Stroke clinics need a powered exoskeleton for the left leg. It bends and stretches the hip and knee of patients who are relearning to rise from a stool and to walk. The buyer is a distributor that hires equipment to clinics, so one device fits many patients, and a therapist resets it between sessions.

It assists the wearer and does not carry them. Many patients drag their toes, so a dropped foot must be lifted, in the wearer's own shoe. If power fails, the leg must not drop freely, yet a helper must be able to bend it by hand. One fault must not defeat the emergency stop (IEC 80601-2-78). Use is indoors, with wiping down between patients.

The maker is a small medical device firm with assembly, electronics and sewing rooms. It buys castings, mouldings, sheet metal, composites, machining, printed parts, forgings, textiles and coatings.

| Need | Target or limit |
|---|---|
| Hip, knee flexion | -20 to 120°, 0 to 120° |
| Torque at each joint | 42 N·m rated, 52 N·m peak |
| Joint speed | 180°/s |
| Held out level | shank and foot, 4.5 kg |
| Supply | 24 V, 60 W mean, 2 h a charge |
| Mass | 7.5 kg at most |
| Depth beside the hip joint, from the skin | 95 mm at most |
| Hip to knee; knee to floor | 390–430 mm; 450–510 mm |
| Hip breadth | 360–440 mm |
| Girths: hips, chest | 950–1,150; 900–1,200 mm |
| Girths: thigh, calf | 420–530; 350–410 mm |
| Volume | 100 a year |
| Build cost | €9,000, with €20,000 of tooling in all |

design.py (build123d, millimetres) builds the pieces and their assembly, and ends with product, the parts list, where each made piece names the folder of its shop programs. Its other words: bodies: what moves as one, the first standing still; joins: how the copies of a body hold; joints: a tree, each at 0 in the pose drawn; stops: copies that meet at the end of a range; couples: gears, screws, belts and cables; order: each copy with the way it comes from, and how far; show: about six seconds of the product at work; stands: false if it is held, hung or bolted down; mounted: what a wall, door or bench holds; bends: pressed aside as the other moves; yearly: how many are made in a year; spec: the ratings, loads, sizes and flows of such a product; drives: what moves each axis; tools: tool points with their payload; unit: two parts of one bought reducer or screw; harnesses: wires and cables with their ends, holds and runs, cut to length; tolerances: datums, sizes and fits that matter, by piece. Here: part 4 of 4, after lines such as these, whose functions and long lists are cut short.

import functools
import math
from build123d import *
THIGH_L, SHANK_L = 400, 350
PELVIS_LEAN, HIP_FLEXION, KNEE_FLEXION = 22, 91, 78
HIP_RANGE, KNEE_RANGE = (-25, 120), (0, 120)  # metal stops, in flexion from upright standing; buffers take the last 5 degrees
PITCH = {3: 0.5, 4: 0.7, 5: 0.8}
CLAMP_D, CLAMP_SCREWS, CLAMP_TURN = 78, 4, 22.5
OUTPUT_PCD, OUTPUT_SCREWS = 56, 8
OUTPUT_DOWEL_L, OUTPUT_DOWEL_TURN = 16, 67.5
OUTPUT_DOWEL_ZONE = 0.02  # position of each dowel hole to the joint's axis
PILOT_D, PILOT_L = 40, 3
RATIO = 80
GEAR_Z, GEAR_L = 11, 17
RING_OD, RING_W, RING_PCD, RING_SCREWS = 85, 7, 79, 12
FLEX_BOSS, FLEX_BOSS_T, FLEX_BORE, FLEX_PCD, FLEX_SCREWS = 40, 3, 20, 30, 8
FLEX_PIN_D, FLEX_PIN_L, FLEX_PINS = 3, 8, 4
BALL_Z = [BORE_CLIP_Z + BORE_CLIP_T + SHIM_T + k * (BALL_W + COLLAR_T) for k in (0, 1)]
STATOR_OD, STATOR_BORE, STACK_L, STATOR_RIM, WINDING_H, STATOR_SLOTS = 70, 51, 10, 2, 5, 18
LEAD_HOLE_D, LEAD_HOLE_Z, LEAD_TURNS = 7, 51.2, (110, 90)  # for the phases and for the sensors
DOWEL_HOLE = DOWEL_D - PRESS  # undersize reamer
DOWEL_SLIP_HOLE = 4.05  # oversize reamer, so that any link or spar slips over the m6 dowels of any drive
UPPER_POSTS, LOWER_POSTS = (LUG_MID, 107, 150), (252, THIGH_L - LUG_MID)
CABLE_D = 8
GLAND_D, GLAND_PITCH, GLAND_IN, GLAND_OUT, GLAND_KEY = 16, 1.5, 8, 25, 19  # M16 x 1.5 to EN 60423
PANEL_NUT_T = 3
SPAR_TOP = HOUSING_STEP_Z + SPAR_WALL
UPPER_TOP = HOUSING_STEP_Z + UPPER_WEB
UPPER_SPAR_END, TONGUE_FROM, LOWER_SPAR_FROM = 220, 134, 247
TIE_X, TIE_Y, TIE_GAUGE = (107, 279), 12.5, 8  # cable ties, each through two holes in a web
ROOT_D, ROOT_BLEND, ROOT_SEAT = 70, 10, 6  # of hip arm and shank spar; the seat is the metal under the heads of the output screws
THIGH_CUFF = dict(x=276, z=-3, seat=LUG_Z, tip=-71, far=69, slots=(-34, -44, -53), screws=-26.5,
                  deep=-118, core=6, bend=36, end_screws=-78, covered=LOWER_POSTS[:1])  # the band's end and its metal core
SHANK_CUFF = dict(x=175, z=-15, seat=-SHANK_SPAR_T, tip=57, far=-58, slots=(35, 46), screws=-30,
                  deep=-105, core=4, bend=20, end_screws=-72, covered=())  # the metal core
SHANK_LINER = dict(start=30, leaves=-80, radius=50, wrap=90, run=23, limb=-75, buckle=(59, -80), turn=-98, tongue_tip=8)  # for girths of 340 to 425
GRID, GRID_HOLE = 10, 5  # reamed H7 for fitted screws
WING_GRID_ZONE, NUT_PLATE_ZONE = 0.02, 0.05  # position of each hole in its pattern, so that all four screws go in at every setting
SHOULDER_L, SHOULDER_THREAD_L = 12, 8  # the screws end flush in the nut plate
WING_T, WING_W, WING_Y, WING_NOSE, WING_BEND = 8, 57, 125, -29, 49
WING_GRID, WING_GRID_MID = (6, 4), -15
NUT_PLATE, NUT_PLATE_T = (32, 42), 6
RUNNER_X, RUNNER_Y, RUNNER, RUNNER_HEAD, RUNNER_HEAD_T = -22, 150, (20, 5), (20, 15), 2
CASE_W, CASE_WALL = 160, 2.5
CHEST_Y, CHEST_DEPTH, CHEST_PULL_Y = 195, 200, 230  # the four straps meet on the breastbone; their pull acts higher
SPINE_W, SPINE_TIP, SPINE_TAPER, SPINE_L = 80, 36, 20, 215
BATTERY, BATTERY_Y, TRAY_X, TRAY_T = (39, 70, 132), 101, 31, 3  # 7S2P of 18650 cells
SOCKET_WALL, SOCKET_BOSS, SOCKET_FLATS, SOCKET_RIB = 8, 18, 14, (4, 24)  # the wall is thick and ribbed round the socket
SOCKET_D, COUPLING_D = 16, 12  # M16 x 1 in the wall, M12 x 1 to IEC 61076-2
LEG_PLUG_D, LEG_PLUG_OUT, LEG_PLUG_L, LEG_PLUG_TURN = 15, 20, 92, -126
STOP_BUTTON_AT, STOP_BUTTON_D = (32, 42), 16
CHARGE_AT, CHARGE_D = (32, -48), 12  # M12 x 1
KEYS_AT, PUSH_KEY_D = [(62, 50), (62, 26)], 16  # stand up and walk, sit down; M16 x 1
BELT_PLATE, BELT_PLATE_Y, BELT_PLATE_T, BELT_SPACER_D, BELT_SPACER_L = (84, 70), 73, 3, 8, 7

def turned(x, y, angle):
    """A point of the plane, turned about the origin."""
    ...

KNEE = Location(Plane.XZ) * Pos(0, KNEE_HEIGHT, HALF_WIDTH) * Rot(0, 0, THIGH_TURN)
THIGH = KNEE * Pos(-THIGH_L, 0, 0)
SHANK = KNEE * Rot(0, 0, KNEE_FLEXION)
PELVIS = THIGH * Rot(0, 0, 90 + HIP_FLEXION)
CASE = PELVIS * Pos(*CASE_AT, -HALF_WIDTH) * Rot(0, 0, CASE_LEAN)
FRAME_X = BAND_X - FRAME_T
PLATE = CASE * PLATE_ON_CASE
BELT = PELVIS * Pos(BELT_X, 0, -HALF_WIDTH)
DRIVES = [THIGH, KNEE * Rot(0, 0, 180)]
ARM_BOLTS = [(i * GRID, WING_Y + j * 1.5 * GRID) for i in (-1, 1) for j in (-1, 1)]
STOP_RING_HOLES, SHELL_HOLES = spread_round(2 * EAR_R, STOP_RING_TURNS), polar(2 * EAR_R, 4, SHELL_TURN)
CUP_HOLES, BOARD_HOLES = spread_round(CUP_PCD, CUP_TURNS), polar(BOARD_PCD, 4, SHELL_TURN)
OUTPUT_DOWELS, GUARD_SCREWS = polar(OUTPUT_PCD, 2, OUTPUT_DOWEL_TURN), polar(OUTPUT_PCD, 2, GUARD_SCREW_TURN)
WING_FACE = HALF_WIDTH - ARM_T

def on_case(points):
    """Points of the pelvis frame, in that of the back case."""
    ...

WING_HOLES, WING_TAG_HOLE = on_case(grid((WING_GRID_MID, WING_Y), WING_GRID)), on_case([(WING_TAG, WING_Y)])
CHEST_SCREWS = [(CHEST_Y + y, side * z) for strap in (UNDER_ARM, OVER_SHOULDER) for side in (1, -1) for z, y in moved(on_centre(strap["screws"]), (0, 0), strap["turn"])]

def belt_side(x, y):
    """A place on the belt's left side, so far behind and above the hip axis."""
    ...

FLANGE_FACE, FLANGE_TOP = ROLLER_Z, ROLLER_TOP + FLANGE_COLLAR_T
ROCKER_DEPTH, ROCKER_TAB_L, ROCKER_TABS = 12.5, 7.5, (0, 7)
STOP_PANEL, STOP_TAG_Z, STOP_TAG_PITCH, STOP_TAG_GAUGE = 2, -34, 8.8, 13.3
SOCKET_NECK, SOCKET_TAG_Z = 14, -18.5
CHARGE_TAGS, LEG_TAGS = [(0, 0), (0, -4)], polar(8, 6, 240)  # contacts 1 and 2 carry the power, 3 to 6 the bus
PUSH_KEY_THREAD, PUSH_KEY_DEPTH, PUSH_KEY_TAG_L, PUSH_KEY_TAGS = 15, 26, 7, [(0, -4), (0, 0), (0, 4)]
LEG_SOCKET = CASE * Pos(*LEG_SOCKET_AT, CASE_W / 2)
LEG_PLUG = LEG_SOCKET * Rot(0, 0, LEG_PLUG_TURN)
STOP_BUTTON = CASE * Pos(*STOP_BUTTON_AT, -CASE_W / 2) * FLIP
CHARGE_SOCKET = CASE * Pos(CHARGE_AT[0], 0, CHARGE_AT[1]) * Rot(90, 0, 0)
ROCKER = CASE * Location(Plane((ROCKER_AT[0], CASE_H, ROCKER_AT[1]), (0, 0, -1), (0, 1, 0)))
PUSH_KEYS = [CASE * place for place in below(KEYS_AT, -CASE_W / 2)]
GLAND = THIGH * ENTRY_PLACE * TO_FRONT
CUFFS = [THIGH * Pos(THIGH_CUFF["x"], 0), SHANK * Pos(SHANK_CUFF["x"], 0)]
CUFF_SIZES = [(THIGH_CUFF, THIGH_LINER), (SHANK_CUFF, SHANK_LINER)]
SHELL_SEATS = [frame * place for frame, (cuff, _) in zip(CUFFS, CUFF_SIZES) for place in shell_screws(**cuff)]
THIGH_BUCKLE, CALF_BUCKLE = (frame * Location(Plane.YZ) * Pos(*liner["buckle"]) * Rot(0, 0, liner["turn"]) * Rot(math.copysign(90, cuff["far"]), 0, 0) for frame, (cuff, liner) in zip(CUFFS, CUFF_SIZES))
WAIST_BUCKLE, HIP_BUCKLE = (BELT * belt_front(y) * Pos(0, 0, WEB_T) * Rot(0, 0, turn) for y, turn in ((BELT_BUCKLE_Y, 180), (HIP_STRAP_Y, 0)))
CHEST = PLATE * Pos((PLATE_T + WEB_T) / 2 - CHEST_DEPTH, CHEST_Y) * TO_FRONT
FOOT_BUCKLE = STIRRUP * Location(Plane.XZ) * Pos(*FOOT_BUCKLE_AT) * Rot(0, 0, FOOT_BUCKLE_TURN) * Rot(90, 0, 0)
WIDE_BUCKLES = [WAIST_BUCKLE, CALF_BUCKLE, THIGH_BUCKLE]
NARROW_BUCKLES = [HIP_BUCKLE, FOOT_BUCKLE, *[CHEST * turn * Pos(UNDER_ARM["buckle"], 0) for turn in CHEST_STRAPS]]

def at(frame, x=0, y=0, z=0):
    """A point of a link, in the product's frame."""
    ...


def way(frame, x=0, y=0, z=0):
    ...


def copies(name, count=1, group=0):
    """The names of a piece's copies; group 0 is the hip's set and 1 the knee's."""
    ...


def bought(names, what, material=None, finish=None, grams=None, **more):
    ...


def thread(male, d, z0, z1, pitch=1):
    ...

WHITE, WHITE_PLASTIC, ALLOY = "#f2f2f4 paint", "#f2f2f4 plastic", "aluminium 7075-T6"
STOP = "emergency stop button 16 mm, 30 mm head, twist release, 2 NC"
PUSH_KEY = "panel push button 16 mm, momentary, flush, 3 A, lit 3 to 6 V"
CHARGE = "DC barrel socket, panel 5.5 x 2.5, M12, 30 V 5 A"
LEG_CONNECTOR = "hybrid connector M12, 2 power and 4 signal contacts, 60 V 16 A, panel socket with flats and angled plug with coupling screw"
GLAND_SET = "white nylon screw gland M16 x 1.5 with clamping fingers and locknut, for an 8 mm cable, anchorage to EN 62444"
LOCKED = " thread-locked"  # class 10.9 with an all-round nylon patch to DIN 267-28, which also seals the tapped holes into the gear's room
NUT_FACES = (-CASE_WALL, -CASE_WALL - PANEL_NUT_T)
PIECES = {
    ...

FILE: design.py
    **bought(["Stop button nut"], STOP, "pa6", "grey plastic", 1.5, threads=thread(False, STOP_BUTTON_D, -STOP_PANEL, -STOP_PANEL - 4)),
    **bought(["Stop button contacts"], STOP, "pa6", "grey plastic", 5),
    **bought(["Push key"], PUSH_KEY, "stainless steel 304", "stainless steel", 13.7, threads=thread(True, PUSH_KEY_D, 0, -PUSH_KEY_THREAD)),
    **bought(["Push key button"], PUSH_KEY, "stainless steel 304", "stainless steel", 2.3),
    **bought(["Push key nut"], PUSH_KEY, "brass, nickel-plated", "nickel", 2.4, threads=thread(False, PUSH_KEY_D, *NUT_FACES)),

    **bought(["Charge socket"], CHARGE, "pa6, glass-filled", "black plastic", 2.6, threads=thread(True, CHARGE_D, 0, -SOCKET_NECK)),
    **bought(["Charge socket nut"], CHARGE, "brass, nickel-plated", "nickel", 2, threads=thread(False, CHARGE_D, *NUT_FACES)),
    **bought(["Leg socket"], LEG_CONNECTOR, "pa66", WHITE_PLASTIC, 8, threads=thread(True, SOCKET_D, 0, -SOCKET_NECK) + thread(False, COUPLING_D, 2, -8)),
    **bought(["Leg socket nut"], LEG_CONNECTOR, "brass, nickel-plated", "nickel", 2, threads=thread(False, SOCKET_D, -SOCKET_WALL, -SOCKET_WALL - PANEL_NUT_T)),
    **bought(["Leg plug"], LEG_CONNECTOR, "pa66", WHITE_PLASTIC, 20, threads=thread(True, COUPLING_D, 2, -6)),
    **bought(["Leg cable gland"], GLAND_SET, "pa6", WHITE_PLASTIC, 6.4, threads=thread(True, GLAND_D, 0, -GLAND_IN, GLAND_PITCH)),
    **bought(["Gland nut"], GLAND_SET, "brass, nickel-plated", "nickel", 2.4, threads=thread(False, GLAND_D, *NUT_FACES, GLAND_PITCH)),
    **bought(["Wide buckle socket"], "side-release buckle 50 mm, acetal, black", "pom", "black plastic", 12.2),
    **bought(["Wide buckle plug"], "side-release buckle 50 mm, acetal, black", "pom", "black plastic", 10.8),
    **bought(["Narrow buckle socket"], "side-release buckle 25 mm, acetal, black", "pom", "black plastic", 3.2),
    **bought(["Narrow buckle plug"], "side-release buckle 25 mm, acetal, black", "pom", "black plastic", 2.8),
    **bought(["Drive board screw", "Case board screw", "Cuff shell screw", "Chest strap screw"], "ISO7380 M3x6" + LOCKED),
    **bought(["Motor cup screw", "Drum shell screw", "Lid screw", "Foot strap screw"], "ISO7380 M3x8" + LOCKED),
    **bought(["Ring gear screw"], "ISO7380 M3x12" + LOCKED),
    **bought(["Thigh cover screw"], "ISO7380 M3x16" + LOCKED),
    **bought(["Flexspline screw"], "ISO7380 M4x12" + LOCKED),
    **bought(["Output screw", "Belt screw"], "ISO7380 M4x16" + LOCKED),
    **bought(["Lug screw"], "ISO7380 M5x12" + LOCKED),
    **bought(["Length nut"], "CLINCH M5"),  # hardened stainless, so that setting the length wears no aluminium thread
    **bought(["Hip arm bolt"], "low head shoulder screw 5 x 12, M4, 10.9, nickel-plated," + LOCKED, "alloy steel 10.9", "nickel", 4,
             threads=thread(True, 4, -SHOULDER_L, -SHOULDER_L - SHOULDER_THREAD_L, PITCH[4])),
    **bought(["Tray screw", "Guard screw"], "ISO10642 M3x8" + LOCKED),
    **bought(["Clamp ring screw", "Stop ring screw"], "ISO10642 M3x10" + LOCKED),
    **bought(["Shank cover screw"], "ISO10642 M3x16" + LOCKED),
    **bought(["Back plate screw"], "ISO10642 M4x10" + LOCKED),
    **bought(["Frame screw"], "ISO10642 M5x16" + LOCKED),
    **bought(["Case screw"], "ISO10642 M4x14" + LOCKED),
    **bought(["Length screw", "Shank cuff bolt"], "ISO7380 M5x20" + LOCKED),
    **bought(["Thigh cuff bolt"], "ISO7380 M5x30" + LOCKED),
    **bought(["Foot strap washer", "Chest strap washer"], "ISO7089 M3"),
    **bought(["Belt spacer"], "spacer sleeve 4.3 x 8 x 7, aluminium", "aluminium", "aluminium", 0.7),
    **bought(["Thigh cuff spacer"], "spacer sleeve 5.3 x 10 x 12, aluminium", "aluminium", "aluminium", 1.8),
    **bought(["Shank cuff spacer"], "spacer sleeve 5.3 x 10 x 7, aluminium", "aluminium", "aluminium", 1.1),
    **bought(["Thigh cover insert", "Shank cover insert", "Post insert", "Chest strap insert"], "INSERT M3x5"),
    **bought(["Case insert"], "INSERT M4x6"),
}

JOINTS = ("hip", "knee")
LINKS = ("Hip arm-1", "Shank spar-1")
OUTSIDE, LEG_SIDE = [0, -1, 0], [0, 1, 0]
REAR, FRONT = way(CASE, 1), way(CASE, -1)


def members(group, counts):
    return [name for piece, count in counts.items() for name in copies(piece, count, group)]


ON_HOUSING = {"Drive housing": 1, "Rotor bearing outer ring": 2, "Bearing shim": 1, "Bore circlip": 1, "Shaft seal": 1, "Motor cup": 1, "Lead bush": 2, "Stator stack": 1, "Stator windings": 1,
              "Motor cup screw": len(CUP_HOLES), "Ring gear": 1, "Ring gear screw": RING_SCREWS, "Housing O-ring": 1, "Output bearing outer ring": 1, "Stop ring": 1, "Stop buffer": 2,
              "Stop ring screw": len(STOP_RING_HOLES), "Thermal pad": 1, "Board shim": 4, "Drive board": 1, "Drive board screw": 4, "Drum shell": 1, "Drum shell screw": 4, "Drum cap": 1, "Lug dowel": 2, "Lug screw": 4}
ON_ROTOR = {"Rotor shaft": 1, "Rod bush": 1, "Rotor bearing inner ring": 2, "Rotor bell": 1, "Magnet rotor": 1, "Rotor encoder ring": 1, "Key": 1, "Wave generator": 1, "Shaft circlip": 1}
ON_OUTPUT = {"Output flange": 1, "Flexspline": 1, "Flexspline plug": 1, "Flexspline screw": FLEX_SCREWS, "Encoder rod": 1, "Output encoder magnet": 1, "Output bearing inner ring": 1,
             "Inner clamp ring": 1, "Clamp ring screw": CLAMP_SCREWS, "Flexspline dowel": FLEX_PINS, "Output screw": OUTPUT_SCREWS, "Output dowel": 2, "Magnet holder": 1, "Guard screw": 2}
ON_CUFF, BUCKLE = {"Cuff shell screw": 4}, {"Wide buckle socket": 1, "Wide buckle plug": 1}
NARROW_BUCKLE = {"Narrow buckle socket": 1, "Narrow buckle plug": 1}
ON_THIGH = {"Upper thigh spar": 1, "Lower thigh spar": 1, "Length screw": 4, "Upper thigh cover": 1, "Thigh sleeve": 1, "Upper inner cover": 1, "Lower inner cover": 1, "Thigh cover insert": 5,
            "Thigh cover screw": 5, "Length nut": 4, "Leg cable gland": 1, "Gland nut": 1, "Thigh cuff bracket": 1, "Thigh cuff core": 1, "Thigh cuff spacer": 4, "Thigh cuff bolt": 4, "Thigh cuff shell": 1,
            "Thigh cuff pad": 1, "Thigh strap": 1, "Thigh tail strap": 1, "Thigh tongue": 1, "Thigh tongue pad": 1}
ON_SHANK = {"Shank spar": 1, "Shank cover": 1, "Knee inner cover": 1, "Ankle inner cover": 1, "Shank cover insert": 4, "Shank cover screw": 4, "Foot strap": 1, "Foot strap washer": 2, "Foot strap screw": 2,
            "Shank cuff bracket": 1, "Shank cuff core": 1, "Shank cuff spacer": 4, "Shank cuff bolt": 4, "Shank cuff shell": 1, "Shank cuff pad": 1, "Shank strap": 1, "Shank buckle link": 1,
            "Calf tongue": 1, "Calf tongue pad": 1, "Foot buckle link": 1}


def drive_joins(k):
    n = k + 1
    return [*[[ring, f"Rotor shaft-{n}", "press"] for ring in copies("Rotor bearing inner ring", 2, k)],  # ground to k5, drawn at the nominal size
            [f"Shaft seal-{n}", f"Drive housing-{n}", "press"], [f"Rod bush-{n}", f"Rotor shaft-{n}", "press"],  # sold oversize for H7, drawn as fitted
            [f"Rotor bell-{n}", f"Rotor shaft-{n}", "press"],  # on a knurl, which holds when the bell is hot
            [f"Magnet rotor-{n}", f"Rotor bell-{n}", "glue"], [f"Rotor encoder ring-{n}", f"Rotor bell-{n}", "glue"], *[[bush, f"Motor cup-{n}", "glue"] for bush in copies("Lead bush", 2, k)],
            [f"Stator stack-{n}", f"Motor cup-{n}", "glue"], [f"Encoder rod-{n}", f"Flexspline plug-{n}", "glue"],
            [f"Magnet holder-{n}", f"Encoder rod-{n}", "glue"], [f"Output encoder magnet-{n}", f"Magnet holder-{n}", "glue"],
            *[[dowel, f"Drive housing-{n}", "press"] for dowel in copies("Lug dowel", 2, k)],
            *[[dowel, f"Output flange-{n}", "press"] for dowel in copies("Output dowel", 2, k)],
            *[[buffer, f"Stop ring-{n}", "glue"] for buffer in copies("Stop buffer", 2, k)],
            [f"Drum cap-{n}", f"Drum shell-{n}", "snap"]]


def put(names, origin=None, travel=40):
    step = {"put": [names] if isinstance(names, str) else names}
    return {**step, "from": origin, "travel": travel} if origin else step


def threaded(name):
    return {"put": [name], "in_place": "threaded"}


def aside(name, steps, origin=None, travel=80):
    """Built on the bench, then fitted as one."""
    return [{"group": name, "steps": steps}, put("@" + name, origin, travel)]


def drive_steps(k):
    def one(piece):
        return f"{piece}-{k + 1}"

    bearings = [list(pair) for pair in zip(copies("Rotor bearing inner ring", 2, k), copies("Rotor bearing outer ring", 2, k))]
    return [put(one("Drive housing")), put(copies("Lug dowel", 2, k), OUTSIDE),
            *aside(f"{JOINTS[k]} shaft", [put(one("Rotor shaft")), put(one("Rod bush"), OUTSIDE), put(bearings[0], LEG_SIDE), put(bearings[1], OUTSIDE)], LEG_SIDE),
            put(one("Bearing shim"), LEG_SIDE), put(one("Bore circlip"), LEG_SIDE), put(one("Shaft seal"), LEG_SIDE),
            *aside(f"{JOINTS[k]} bell", [put(one("Rotor bell")), put(one("Magnet rotor"), LEG_SIDE), put(one("Rotor encoder ring"), OUTSIDE)], OUTSIDE),
            *aside(f"{JOINTS[k]} stator", [put(one("Motor cup")), *[put(bush, way(DRIVES[k], *turned(1, 0, a))) for bush, a in zip(copies("Lead bush", 2, k), LEAD_TURNS)],
                                           put([one("Stator stack"), one("Stator windings")], LEG_SIDE)], OUTSIDE),
            put(copies("Motor cup screw", len(CUP_HOLES), k), OUTSIDE),
            {"put": [one("Key")], "path": [way(DRIVES[k], 6), way(DRIVES[k], z=-40)]},
            put(one("Wave generator"), LEG_SIDE), put(one("Shaft circlip"), LEG_SIDE),
            put(one("Ring gear"), LEG_SIDE), put(copies("Ring gear screw", RING_SCREWS, k), LEG_SIDE), put(one("Housing O-ring"), LEG_SIDE),
            *aside(f"{JOINTS[k]} output", [put(one("Output flange")), put(copies("Output dowel", 2, k), LEG_SIDE), put([one("Output bearing inner ring"), one("Output bearing outer ring")], LEG_SIDE),
                                           put(one("Inner clamp ring"), LEG_SIDE), put(copies("Clamp ring screw", CLAMP_SCREWS, k), LEG_SIDE),
                                           put(copies("Flexspline dowel", FLEX_PINS, k), OUTSIDE), put(one("Flexspline"), OUTSIDE), put(one("Flexspline plug"), OUTSIDE),
                                           put(copies("Flexspline screw", FLEX_SCREWS, k), OUTSIDE), put(one("Encoder rod"), OUTSIDE)], LEG_SIDE),
            put(one("Stop ring"), LEG_SIDE), put(copies("Stop ring screw", len(STOP_RING_HOLES), k), LEG_SIDE), put(copies("Stop buffer", 2, k), LEG_SIDE),
            put(one("Magnet holder"), OUTSIDE), put(one("Output encoder magnet"), OUTSIDE),
            put(one("Thermal pad"), OUTSIDE), put(copies("Board shim", 4, k), OUTSIDE), put(one("Drive board"), OUTSIDE), put(copies("Drive board screw", 4, k), OUTSIDE)]


def cuff_steps(k, limb):
    along, inward = way(CUFFS[k], 1), way(CUFFS[k], y=-math.copysign(4, CUFF_SIZES[k][0]["far"]), z=-2)
    screws = zip(copies("Cuff shell screw", 4, k), SHELL_SEATS[4 * k:])
    return [*aside(f"{limb} cuff", [put(f"{limb} cuff core-1"), put(f"{limb} cuff bracket-1", OUTSIDE), put(copies(f"{limb} cuff spacer", 4), OUTSIDE), put(f"{limb} cuff shell-1", along, 90),
                                    *[put(name, way(seat, z=1), 20) for name, seat in screws], {"put": [f"{limb} cuff pad-1"], "path": [inward, way(CUFFS[k], 90)]}], LEG_SIDE),
            put(copies(f"{limb} cuff bolt", 4), LEG_SIDE)]


def tongue_steps(k, name, buckle):
    return aside(name, [put(f"{name}-1"), put(f"{name} pad-1", way(buckle, z=-1))], way(CUFFS[k], 1), 130)


LEG_STEPS = [
    put("Upper thigh spar-1"), put(copies("Length nut", 4), OUTSIDE), put("Lower thigh spar-1", LEG_SIDE), put(copies("Length screw", 4), LEG_SIDE),
    *[step for k in (0, 1) for step in ({"group": f"{JOINTS[k]} drive", "steps": drive_steps(k)}, {"put": [f"@{JOINTS[k]} drive"], "path": [[0, 15, 0], way(DRIVES[k], -60)]},
                                        put(copies("Lug screw", 4, k), OUTSIDE))],
    *aside("cable entry", [put("Upper inner cover-1"), put("Gland nut-1", OUTSIDE), put("Leg cable gland-1", way(GLAND, z=1))], LEG_SIDE),
    put(copies("Drum shell", 2), OUTSIDE, 80), put(copies("Drum shell screw", 8), OUTSIDE, 60), put(copies("Drum cap", 2), OUTSIDE),
    *aside("upper cover", [put("Upper thigh cover-1"), put(copies("Thigh cover insert", 5)[:3], LEG_SIDE)], OUTSIDE),
    *aside("sleeve", [put("Thigh sleeve-1"), put(copies("Thigh cover insert", 5)[3:], LEG_SIDE)], OUTSIDE),
    put("Lower inner cover-1", LEG_SIDE), put(copies("Thigh cover screw", 5), LEG_SIDE),
    put(list(LINKS), LEG_SIDE), put(copies("Output screw", 2 * OUTPUT_SCREWS), LEG_SIDE),
    put(members(1, NARROW_BUCKLE), way(FOOT_BUCKLE, z=1)), threaded("Foot strap-1"), threaded("Foot buckle link-1"),
    put(copies("Foot strap washer", 2), LEG_SIDE), put(copies("Foot strap screw", 2), LEG_SIDE),
    *aside("shank cover", [put("Shank cover-1"), put(copies("Shank cover insert", 4), LEG_SIDE)], OUTSIDE, 90),
    put(["Hip inner cover-1", "Knee inner cover-1", "Ankle inner cover-1"], LEG_SIDE), put(copies("Shank cover screw", 4) + copies("Guard screw", 4), LEG_SIDE), put("Hip pad-1", LEG_SIDE),
    *cuff_steps(0, "Thigh"), put(members(2, BUCKLE), way(THIGH_BUCKLE, z=1)), threaded("Thigh strap-1"), threaded("Thigh tail strap-1"), *tongue_steps(0, "Thigh tongue", THIGH_BUCKLE),
    *cuff_steps(1, "Shank"), put(members(1, BUCKLE), way(SHANK, y=1)), threaded("Shank buckle link-1"), threaded("Shank strap-1"), *tongue_steps(1, "Calf tongue", CALF_BUCKLE),
]

CASE_STEPS = [
    put("Back case-1"), put(copies("Case insert", 4), FRONT), put(copies("Post insert", 16), REAR),
    put("Leg socket-1", OUTSIDE), put("Leg socket nut-1", LEG_SIDE, 25),
    put(["Stop button-1", "Stop button head-1"], LEG_SIDE), put("Stop button nut-1", OUTSIDE, 15), put("Stop button contacts-1", REAR),
    put("Charge socket-1", way(CASE, y=-1)), {"put": ["Charge socket nut-1"], "path": [way(CASE, y=18), way(CASE, 30)]},
    put(["Power board-1", "Controller board-1"], REAR), put(copies("Case board screw", 8), REAR),
]

BUCKLE_TABS = ("Socket tab-1", "Plug tab-1", "Narrow socket tab-1", "Narrow plug tab-1")
BELT_STEPS = [
    put("Belt stiffener-1"), *aside("shoe", [put("Wing shoe-1"), put("Nut plate-1", OUTSIDE)], OUTSIDE, 30),
    put("Waist belt-1", way(PELVIS, y=-1), 130), put("Belt flap-1", way(PELVIS, y=-1), 130), put("Wing pad-1", LEG_SIDE), threaded("Left hip strap-1"), put("Right hip strap-1", way(PELVIS, y=1), 130),
    put(members(0, BUCKLE), way(WAIST_BUCKLE, z=1)), put(members(0, NARROW_BUCKLE), way(HIP_BUCKLE, z=1)), *[threaded(name) for name in BUCKLE_TABS],
]

ORDER = [
    put("Back frame-1"), put("Pelvic wing-1", OUTSIDE, 220), put(copies("Frame screw", 4), FRONT, 20),
    *aside("back plate", [put("Back plate-1"), put(copies("Chest strap insert", len(CHEST_SCREWS)), way(PLATE, 1))], way(PLATE, y=1), SPINE_L + 20), put(copies("Back plate screw", 2), way(PLATE, -1)),
    *aside("back case", CASE_STEPS, REAR), put(copies("Case screw", 4), FRONT),
    put("Battery tray-1", REAR), put(copies("Tray screw", 4), REAR, 60), put(copies("Battery pad", 2), REAR, 60), put("Battery-1", REAR, 60),
    *aside("lid", [put("Case lid-1"), put(["Main switch-1", "Main switch rocker-1"], way(CASE, y=1)),
                   *[put([f"Push key-{n}", f"Push key button-{n}"], LEG_SIDE) for n in (1, 2)], put(copies("Push key nut", 2), OUTSIDE)], REAR), put(copies("Lid screw", 4), REAR, 60),
    *aside("belt", BELT_STEPS, way(PELVIS, -1), 60),
    put(copies("Belt spacer", 4), FRONT), put("Belt plate-1", FRONT), put(copies("Belt screw", 4), FRONT), put("Lumbar pad-1", FRONT),
    *aside("leg", LEG_STEPS, OUTSIDE), put(copies("Hip arm bolt", 4), OUTSIDE), put("Leg plug-1", OUTSIDE),
    put(["Lower back pad-1", "Upper back pad-1"], way(PLATE, -1)),
    *[put(members(k, NARROW_BUCKLE), way(CHEST, z=1)) for k in (2, 3)], *[threaded(name) for name in ("Shoulder yoke-1", *copies("Chest strap", 2))], put("Chest pad-1", way(CHEST, z=-1)),
    put(copies("Chest strap washer", len(CHEST_SCREWS)), way(PLATE, 1)), put(copies("Chest strap screw", len(CHEST_SCREWS)), way(PLATE, 1)),
]


# Rails
#   VBAT   battery, 21 to 29.4 V, 10 A fuse; charged at 29.4 V 2 A through a 3 A fuse and a diode
#   VLOGIC power board, behind the main switch only, 0.5 A fuse: the drives' processors, encoders and bus stay up through a stop
#   +24V   power board, behind main switch, both contacts of the stop button and the controller's permit: held to 7 A mean, 14 A for a second; brake chopper at 31.5 V
#   +3V3   power board's converter, 1 A: controller board
#   +12V   converter on each drive board, from +24V, 1 A: gate drivers
#   +5V, +3V3   converters on each drive board, from VLOGIC, 1 A: encoders, Hall sensors, processor
# Consumers
#   hip and knee motor      bridge on their drive board, 10 A, 12.4 A for seconds   Hip motor, Knee motor
#   Hall sensors, winding thermistors   their drive board                           Hip sensors, Knee sensors
#   rotor, output encoders  chips under the drive board                             no cable
#   hip drive board         +24V, VLOGIC, CAN, enable                               Socket power, Socket bus, Leg cable
#   knee drive board        the same, from the hip board                            Thigh link
#   trunk inertial sensor, sounder   controller board                               Controller link
#   two lit keys            controller board; their lamps show state and charge     Keys
#   stop button             each contact opens a transistor of its own in +24V, and the second drops enable too   Stop button
BUS_WIRES = {"CANH": "yellow", "CANL": "green", "ENABLE": "white", "VLOGIC": "brown"}
LINK_WIRES = {"+3V3": "red", "GND": "black", "CANH": "yellow", "CANL": "green", "PERMIT": "white", "VMON": "blue", "IMON": "violet", "CUT": "grey", "STOP": "orange"}
SENSOR_WIRES = {"+5V": "red", "GND": "black", "HALL_U": "yellow", "HALL_V": "green", "HALL_W": "blue", "WINDING": "white"}
KEY_WIRES = {"KEY_UP": "yellow", "LAMP_UP": "green", "+3V3": "red", "KEY_DOWN": "blue", "LAMP_DOWN": "white"}
LEG_AMPS, MOTOR_AMPS = 7, 10
POWER_TAIL, BUS_TAIL, FORK_X = 30, 45, 74
LOOM_R = 2.8


def plug(board, ref, **more):
    return {"board": board, "ref": ref, **more}


def led(frame, *points):
    return [at(frame, *point) for point in points]


def soldered(piece, frame, tags, out, first=1):
    middle = [sum(values) / len(tags) for values in zip(*tags)]
    return {"on": piece, "by": "solder", "at": at(frame, *middle), "out": out, "pins": {str(k): at(frame, *tag) for k, tag in enumerate(tags, first)}}


def on_web(x, y):
    return at(THIGH, x, y, (UPPER_TOP if x < UPPER_SPAR_END else SPAR_TOP) + LOOM_R)


def tie(spar, x, side):
    return {"tie": spar, "at": on_web(x, side * TIE_Y), "along": way(THIGH, 1)}


def breakout(x, side):
    return {"at": at(THIGH, x, side * TIE_Y, UPPER_TOP + LOOM_R + 1), "along": way(THIGH, 1)}


def power_wires(a, b, size, amps):
    return [["GND", f"{a}.1", f"{b}.1", f"{size} black", amps], ["+24V", f"{a}.2", f"{b}.2", f"{size} red", amps]]


def bus_wires(a, b, a_first=1, b_first=1):
    return [[net, f"{a}.{a_first + k}", f"{b}.{b_first + k}", f"AWG26 PTFE {colour}", 0.1] for k, (net, colour) in enumerate(BUS_WIRES.items())]


def motor_leads(k):
    lead = DRIVES[k] * Rot(0, 0, LEAD_TURNS[0])
    return {"name": f"{JOINTS[k].capitalize()} motor", "after": f"Drive board-{k + 1}",
            "ends": {"motor": {"on": f"Stator windings-{k + 1}", "by": "lead", "at": at(lead, STATOR_OD / 2 - STATOR_RIM, 0, LEAD_HOLE_Z), "out": way(lead, 1), "row": way(lead, z=1), "pitch": 1.8},
                     "board": plug(f"Drive board-{k + 1}", "J5", fitted_in_place=True)},
            "runs": [["motor", 50, at(lead, 46, 10, LEAD_HOLE_Z), "board"]],
            "wires": [[net, f"motor.{n}", f"board.{n}", f"AWG18 PTFE {colour}", MOTOR_AMPS] for n, (net, colour) in enumerate(zip("UVW", ("red", "white", "black")), 1)]}


def sensor_leads(k):
    lead = DRIVES[k] * Rot(0, 0, LEAD_TURNS[1])
    return {"name": f"{JOINTS[k].capitalize()} sensors", "after": f"Drive board-{k + 1}",
            "ends": {"motor": {"on": f"Stator windings-{k + 1}", "by": "lead", "at": at(lead, STATOR_OD / 2 - STATOR_RIM, 0, LEAD_HOLE_Z), "out": way(lead, 1), "row": way(lead, y=1), "pitch": 0.85},
                     "board": plug(f"Drive board-{k + 1}", "J6", fitted_in_place=True)},
            "runs": [["motor", 40, at(lead, 48, -8, 44), "board"]],
            "wires": [[net, f"motor.{n}", f"board.{n}", f"AWG28 PTFE {colour}", 0.03] for n, (net, colour) in enumerate(SENSOR_WIRES.items(), 1)]}


SOCKET_TAGS = [(x, y, SOCKET_TAG_Z) for x, y in LEG_TAGS]
KEY_TAGS = [(x, y, 2 - PUSH_KEY_DEPTH - PUSH_KEY_TAG_L) for x, y in PUSH_KEY_TAGS]

HARNESSES = [
    motor_leads(0), motor_leads(1), sensor_leads(0), sensor_leads(1),
    {"name": "Thigh link", "after": "Lug screw-8",
     "ends": {"hip": plug("Drive board-1", "J2"), "hip bus": plug("Drive board-1", "J4"), "knee": plug("Drive board-2", "J1"), "knee bus": plug("Drive board-2", "J3")},
     "holds": {"upper fork": breakout(FORK_X, -1), "upper": tie("Upper thigh spar-1", TIE_X[0], -1),
               "web": {"by": "tape", "on": "Upper thigh spar-1", "at": on_web(142, -17), "along": way(THIGH, 1)},
               "lower": tie("Lower thigh spar-1", TIE_X[1], 0), "lower fork": breakout(THIGH_L - FORK_X, -1)},
     "runs": [["hip", POWER_TAIL, "upper fork"], {"via": ["hip bus", BUS_TAIL, "upper fork"], "cover": "twisted"},
              {"via": ["upper fork", 35, "upper", 36, "web", 185, *led(THIGH, (165, -19, 35), (200, 20, 42), (245, -19, 32)), "lower", 52, "lower fork"], "cover": "braid"},  # the loop lies free, to pay out for the longest thigh
              ["lower fork", POWER_TAIL, "knee"], {"via": ["lower fork", BUS_TAIL, "knee bus"], "cover": "twisted"}],
     "wires": power_wires("hip", "knee", "AWG18 silicone", LEG_AMPS / 2) + bus_wires("hip bus", "knee bus")},
    {"name": "Leg cable", "after": "@cable entry",
     "ends": {"case": {"on": "Leg socket-1", "drawn": "Leg plug-1", "by": "M12 6", "amps": 16, "mm2": 1, "at": at(LEG_PLUG, LEG_PLUG_L, 0, LEG_PLUG_OUT), "out": way(LEG_PLUG, 1), "after": "Leg plug-1"},
              "jacket": {"by": "strip", "body": "thigh", "at": at(GLAND, z=-GLAND_IN - 3), "along": way(GLAND, z=-1)},
              "hip": plug("Drive board-1", "J1", fitted_in_place=True), "hip bus": plug("Drive board-1", "J3", fitted_in_place=True)},
     "holds": {"gland": {"by": "Leg cable gland-1", "at": at(GLAND, z=GLAND_OUT / 2), "along": way(GLAND, z=-1)}, "tie": tie("Upper thigh spar-1", TIE_X[0], 1), "fork": breakout(FORK_X, 1)},
     "runs": [["case", 385, *led(PELVIS, (85, -15, -55)), *led(THIGH, (-15, 70, -20), (50, 62, -5)), "gland", 23.5, "jacket"],
              {"via": ["jacket", 72, at(THIGH, 130, 0, 15), "tie", 35, "fork"], "cover": "braid"}, ["fork", POWER_TAIL, "hip"], {"via": ["fork", BUS_TAIL, "hip bus"], "cover": "twisted"}],
     "cables": [{"kind": "2x0.85 + 4x0.14 white robot cable", "d": CABLE_D, "from": "case", "to": "jacket",
                 "cores": [["GND", "1", "1", "black 0.85 mm2", LEG_AMPS], ["+24V", "2", "2", "red 0.85 mm2", LEG_AMPS],
                           *[[net, str(k), str(k), f"{colour} 0.14 mm2", 0.1] for k, (net, colour) in enumerate(BUS_WIRES.items(), 3)]]}],
     "wires": power_wires("jacket", "hip", "AWG18 silicone", LEG_AMPS) + bus_wires("jacket", "hip bus", a_first=3)},
    {"name": "Socket power", "after": "Case board screw-8",
     "ends": {"board": plug("Power board-1", "J2"), "socket": soldered("Leg socket-1", LEG_SOCKET, SOCKET_TAGS[:2], LEG_SIDE)},
     "runs": [["board", 55, at(CASE, 56, 19, 38), "socket"]], "wires": power_wires("board", "socket", "AWG18 silicone", LEG_AMPS)},
    {"name": "Socket bus", "after": "Case board screw-8",
     "ends": {"board": plug("Power board-1", "J3"), "socket": soldered("Leg socket-1", LEG_SOCKET, SOCKET_TAGS[2:], LEG_SIDE, first=3)},
     "runs": [{"via": ["board", 55, at(CASE, 46, 40, 38), "socket"], "cover": "twisted"}], "wires": bus_wires("board", "socket", b_first=3)},
    {"name": "Stop button", "after": "Case board screw-8",
     "ends": {"board": plug("Power board-1", "J6"),
              "button": soldered("Stop button contacts-1", STOP_BUTTON, [(i * STOP_TAG_PITCH / 2, j * STOP_TAG_GAUGE / 2, STOP_TAG_Z + 1.5) for i in (1, -1) for j in (-1, 1)], REAR)},
     "runs": [["board", 55, at(CASE, 54, 43, -36), "button"]],
     "wires": [["STOP_LOOP", "board.1", "button.1", "AWG24 yellow", 0.01], ["GND", "board.2", "button.2", "AWG24 black", 0.01],
               ["STOP", "board.3", "button.3", "AWG24 orange", 0.01], ["+3V3", "board.4", "button.4", "AWG24 red", 0.01]]},
    {"name": "Charger", "after": "Case board screw-8",
     "ends": {"board": plug("Power board-1", "J7"), "socket": soldered("Charge socket-1", CHARGE_SOCKET, [(x, y, SOCKET_TAG_Z + 1.5) for x, y in CHARGE_TAGS], REAR)},
     "runs": [["board", 60, at(CASE, 58, 15, -33), "socket"]],
     "wires": [["CHARGE", "board.1", "socket.1", "AWG20 red", 2], ["GND", "board.2", "socket.2", "AWG20 black", 2]]},
    {"name": "Controller link", "after": "Case board screw-8",
     "ends": {"power": plug("Power board-1", "J4"), "controller": plug("Controller board-1", "J1")},
     "runs": [{"via": ["power", 38, "controller"], "cover": "twisted"}],
     "wires": [[net, f"power.{k}", f"controller.{k}", "AWG28 PTFE " + colour, 0.2 if k < 3 else 0.05]
               for k, (net, colour) in enumerate(LINK_WIRES.items(), 1)]},
    {"name": "Keys", "after": "Case board screw-8",
     "ends": {"board": plug("Controller board-1", "J2"), "up": soldered("Push key-1", PUSH_KEYS[0], KEY_TAGS, OUTSIDE), "down": soldered("Push key-2", PUSH_KEYS[1], KEY_TAGS, OUTSIDE)},
     "holds": {"fork": {"at": at(CASE, 70, 54, -24), "along": way(CASE, y=-1)}},
     "runs": [{"via": ["board", 135, *led(CASE, (26, 95, -42), (27, 62, -42), (50, 60, -30)), "fork"], "cover": "twisted"}, ["fork", 35, "up"], ["fork", 48, "down"]],
     "wires": [[net, f"board.{k}", tag, f"AWG28 PTFE {colour}", 0.02] for k, ((net, colour), tag) in enumerate(zip(KEY_WIRES.items(), ("up.1", "up.2", "up.3", "down.1", "down.2")), 1)]
     + [["+3V3", "up.3", "down.3", "AWG28 PTFE red", 0.02]]},
    {"name": "Battery", "after": "Battery-1",
     "ends": {"pack": {"on": "Battery-1", "by": "lead", "at": at(CASE, 64, BATTERY_Y - BATTERY[1] / 2, 12), "out": way(CASE, y=-1), "row": way(CASE, z=1), "pitch": 3}, "board": plug("Power board-1", "J1")},
     "runs": [["pack", 70, at(CASE, 66, 38, 0), "board"]],
     "wires": [["GND", "pack.1", "board.1", "AWG16 silicone black", LEG_AMPS], ["VBAT", "pack.2", "board.2", "AWG16 silicone red", LEG_AMPS]]},
    {"name": "Main switch", "after": "Case screw-4",
     "ends": {"board": plug("Power board-1", "J5"), "switch": soldered("Main switch-1", ROCKER, [(x, 0, 3 - ROCKER_DEPTH - ROCKER_TAB_L) for x in ROCKER_TABS], FRONT)},
     "holds": {"wall": {"by": "tape", "on": "Back case-1", "at": at(CASE, 36, BATTERY_Y, CASE_W / 2 - CASE_WALL - 1.5), "along": way(CASE, y=1)}},
     "runs": [{"via": ["board", 95, at(CASE, 44, 55, 58), "wall", 135, *led(CASE, (34, 140, 62), (32, 148, 28)), "switch"], "cover": "twisted"}],
     "wires": [["ON", "board.1", "switch.1", "AWG24 orange", 0.01], ["GND", "board.2", "switch.2", "AWG24 black", 0.01]]},
]


def buckles(half):
    return copies(f"Wide buckle {half}", len(WIDE_BUCKLES)) + copies(f"Narrow buckle {half}", len(NARROW_BUCKLES))


def pose(hip, knee, seconds):
    return {"move": {"hip": hip - HIP_FLEXION, "knee": knee - KNEE_FLEXION}, "seconds": seconds}


def output_dowel_bands(d, z):
    return [{"at": [x, y, z], "d": d, "size": "H7", "position": OUTPUT_DOWEL_ZONE} for x, y in OUTPUT_DOWELS]


# A link's datums: its seating face, its pilot bore and a dowel hole
ROOT_DATUMS = [[(PILOT_D + OUTPUT_PCD) / 4, 0, 0], [PILOT_D / 2, 0, -PILOT_L / 2], [*turned((OUTPUT_PCD + DOWEL_SLIP_HOLE) / 2, 0, OUTPUT_DOWEL_TURN), -ROOT_SEAT / 2]]
# The wing's datums: the face that the hip arm lies on, and the holes of two opposite screws
WING_MID = WING_FACE - WING_T / 2
WING_DATUMS = [[*on_case([(WING_GRID_MID, WING_Y)])[0], WING_FACE], *[[x + GRID_HOLE / 2, y, WING_MID] for x, y in on_case([ARM_BOLTS[0], ARM_BOLTS[-1]])]]
TOLERANCES = {"Output flange": {"features": output_dowel_bands(DOWEL_HOLE, (FLANGE_FACE + GEAR_Z) / 2)},
              **{link: {"datums": ROOT_DATUMS, "features": output_dowel_bands(DOWEL_SLIP_HOLE, -ROOT_SEAT / 2)} for link in ("Hip arm", "Shank spar")},
              "Pelvic wing": {"datums": WING_DATUMS, "features": [{"at": [x, y, WING_MID], "d": GRID_HOLE, "size": "H7", "position": WING_GRID_ZONE} for x, y in WING_HOLES]},
              "Nut plate": {"datums": [[0, WING_Y, NUT_PLATE_T]], "features": [{"at": [x, y, NUT_PLATE_T / 2], "d": 4, "position": NUT_PLATE_ZONE} for x, y in ARM_BOLTS]}}

PEAK_TORQUE = 52
SHANK_FORCE = 1000 * PEAK_TORQUE / SHANK_CUFF["x"]
THIGH_FORCE = (1000 * PEAK_TORQUE + SHANK_FORCE * (THIGH_L + SHANK_CUFF["x"])) / THIGH_CUFF["x"]  # both drives at once, with the leg straight
LIFT_FORCE = 2000 * PEAK_TORQUE / THIGH_CUFF["x"]  # both drives at once, with the knee square
BELT_PULL_Y = (PELVIS.inverse() * CASE * Pos(FRAME_X, BELT_PLATE_Y)).position.Y
HARNESS_LEVER = (PELVIS.inverse() * PLATE * Pos(0, CHEST_PULL_Y)).position.Y - BELT_PULL_Y
CHEST_FORCE = (1000 * PEAK_TORQUE + (THIGH_FORCE - SHANK_FORCE) * BELT_PULL_Y) / HARNESS_LEVER
BELT_FORCE = CHEST_FORCE + THIGH_FORCE - SHANK_FORCE
TRAVEL = {"hip": [end - HIP_FLEXION for end in HIP_RANGE], "knee": [end - KNEE_FLEXION for end in KNEE_RANGE]}

product = {
    "name": "One-sided hip and knee rehabilitation exoskeleton",
    "yearly": 100,
    "pieces": PIECES,
    "bodies": {"pelvis": ["Back frame-1"],
               "thigh": members(0, ON_HOUSING | ON_CUFF | ON_THIGH) + members(1, ON_HOUSING) + members(2, BUCKLE),
               "shank": members(1, ON_OUTPUT | ON_CUFF | BUCKLE | NARROW_BUCKLE) + members(0, ON_SHANK),
               "hip rotor": members(0, ON_ROTOR), "knee rotor": members(1, ON_ROTOR)},
    "joins": [*drive_joins(0), *drive_joins(1),
              *[[name, "Upper thigh spar-1", "press"] for name in copies("Length nut", 4)], *[[f"{limb} cuff bracket-1", f"{limb} cuff core-1", "glue"] for limb in ("Thigh", "Shank")],
              # The knurled inserts are melted in with a hot tip, not pressed cold
              *[[name, "Upper thigh cover-1" if k < len(UPPER_POSTS) else "Thigh sleeve-1", "press"] for k, name in enumerate(copies("Thigh cover insert", 5))],
              *[[name, "Shank cover-1", "press"] for name in copies("Shank cover insert", 4)],
              *[[name, "Back case-1", "press"] for name in copies("Case insert", 4) + copies("Post insert", 16)], *[[name, "Back plate-1", "press"] for name in copies("Chest strap insert", len(CHEST_SCREWS))],
              ["Main switch-1", "Case lid-1", "snap"], ["Battery-1", "Battery tray-1", "snap"], *[[pad, "Battery tray-1", "glue"] for pad in copies("Battery pad", 2)],
              ["Hip pad-1", "Hip inner cover-1", "glue"], ["Wing pad-1", "Waist belt-1", "glue"], ["Nut plate-1", "Wing shoe-1", "glue"], ["Chest pad-1", "Shoulder yoke-1", "glue"],
              ["Thigh tongue pad-1", "Thigh tongue-1", "glue"], ["Calf tongue pad-1", "Calf tongue-1", "glue"],
              ["Thigh strap-1", "Thigh tongue-1", "sew"], ["Shank buckle link-1", "Calf tongue-1", "sew"],
              ["Lower back pad-1", "Back plate-1", "glue"], ["Upper back pad-1", "Back plate-1", "glue"], ["Lumbar pad-1", "Waist belt-1", "glue"],
              ["Thigh cuff pad-1", "Thigh cuff shell-1", "glue"], ["Shank cuff pad-1", "Shank cuff shell-1", "glue"],
              *[[name, "Waist belt-1", "sew"] for name in ("Left hip strap-1", "Right hip strap-1", "Belt flap-1", "Belt stiffener-1", *BUCKLE_TABS)],
              *[[f"{side} hip strap-1", "Belt stiffener-1", "sew"] for side in ("Left", "Right")],
              # No stitch goes through a bracket or a socket: the webbing is looped round its bar and sewn to itself
              ["Thigh strap-1", "Thigh cuff bracket-1", "sew"], ["Shank buckle link-1", "Shank cuff bracket-1", "sew"],
              *[[strap, socket, "sew"] for strap, socket in zip(("Socket tab-1", "Shank buckle link-1", "Thigh strap-1", "Narrow socket tab-1", "Foot buckle link-1", "Shoulder yoke-1", "Shoulder yoke-1"), buckles("socket"))],
              # At a plug the webbing is not sewn: the ladder lock grips it, and it can be set
              *[[strap, half, "sew"] for strap, half in zip(("Plug tab-1", "Shank strap-1", "Thigh tail strap-1", "Narrow plug tab-1", "Foot strap-1", *copies("Chest strap", 2)), buckles("plug"))]],
    "joints": [{"name": "hip", "type": "hinge", "on": "pelvis", "moves": "thigh", "at": at(THIGH, z=GEAR_Z), "axis": LEG_SIDE, "range": TRAVEL["hip"]},
               {"name": "knee", "type": "hinge", "on": "thigh", "moves": "shank", "at": at(KNEE, z=GEAR_Z), "axis": OUTSIDE, "range": TRAVEL["knee"]},
               *[{"name": f"{joint} rotor", "type": "hinge", "on": "thigh", "moves": f"{joint} rotor", "at": at(drive, z=BALL_Z[1]), "axis": OUTSIDE} for joint, drive in zip(JOINTS, DRIVES)]],
    "couples": [{"follows": f"{joint} rotor", "drive": joint, "ratio": -RATIO, "between": [f"Wave generator-{k + 1}", f"Flexspline-{k + 1}"], "unit": True} for k, joint in enumerate(JOINTS)],
    "stops": [{"joint": joint, "at": end, "between": [link, ring]} for joint, link, ring in zip(JOINTS, LINKS, copies("Stop ring", 2)) for end in TRAVEL[joint]],
    "bends": [[buffer, link] for k, link in enumerate(LINKS) for buffer in copies("Stop buffer", 2, k)],
    # Rated: 0.75 N m x 80 x 0.7. Peak: the boards hold the motors to 12.4 A, and take current back when a winding or a board gets too warm.
    # The controller caps the knee's torque by its angle, lowest when straight.
    # Speed: 2,400 rpm / 80. No brake, so that a helper can bend the leg; with the bridge off, supply or none, the drive boards short the windings (0.27 ohm, 0.3 mH).
    # Under half of an 80 kg wearer the knee then takes 2.6 s to fold from 10 to 90 degrees, and under all of it 1.3 s: the manual allows use only under an overhead fall harness.
    # The knee drive bends no further than 105 degrees, where a finger still has room between thigh cuff and shank; the rest of the range is passive.
    "drives": [{"joint": joint, "by": [f"Stator stack-{k + 1}", f"Magnet rotor-{k + 1}"], "rated": 42, "peak": PEAK_TORQUE, "speed": 180, "brake": False} for k, joint in enumerate(JOINTS)],
    "tools": [{"on": "Shank cuff shell-1", "at": at(CUFFS[1], z=SHANK_LINER["limb"]), "payload_kg": 4.5}],  # the wearer's shank and foot
    "tolerances": TOLERANCES,
    "harnesses": HARNESSES,
    "order": ORDER,
    "show": [pose(100, 95, 0.6), pose(0, 5, 1.6), pose(-15, 30, 0.6), pose(20, 62, 0.6), pose(30, 5, 0.6), pose(0, 5, 0.6), pose(HIP_FLEXION, KNEE_FLEXION, 1.5)],
    "stands": False,
    "mounted": ["Back frame-1"],  # nothing bolts it down: the wearer carries it by belt and harness
    "spec": {"grams": 7500,
             "volts": 24, "watts": 60, "run_hours": 2,
             # Peak torque at each joint, and what it puts on the cuffs, both ways, and on back plate, belt and wing shoe
             "loads": [*[{"joint": joint, "newton_metres": PEAK_TORQUE} for joint in JOINTS],
                       *[{"on": f"{limb} cuff core-1", "newtons": round(force), "way": way(frame, y=side), "at": at(frame, 0, cuff["far"], liner["limb"])}
                         for limb, frame, force, (cuff, liner) in zip(("Thigh", "Shank"), CUFFS, (THIGH_FORCE, SHANK_FORCE), CUFF_SIZES) for side in (-1, 1)],
                       {"on": "Back plate-1", "newtons": round(CHEST_FORCE), "way": way(PLATE, -1), "at": at(PLATE, 0, CHEST_PULL_Y)},
                       {"on": "Belt plate-1", "newtons": round(BELT_FORCE), "way": way(PELVIS, -1), "at": at(CASE, FRAME_X - BELT_SPACER_L, BELT_PLATE_Y)},
                       {"on": "Wing shoe-1", "newtons": round(LIFT_FORCE), "way": way(PELVIS, y=-1), "at": at(BELT * belt_side(RUNNER_X, RUNNER_Y))}]},
}
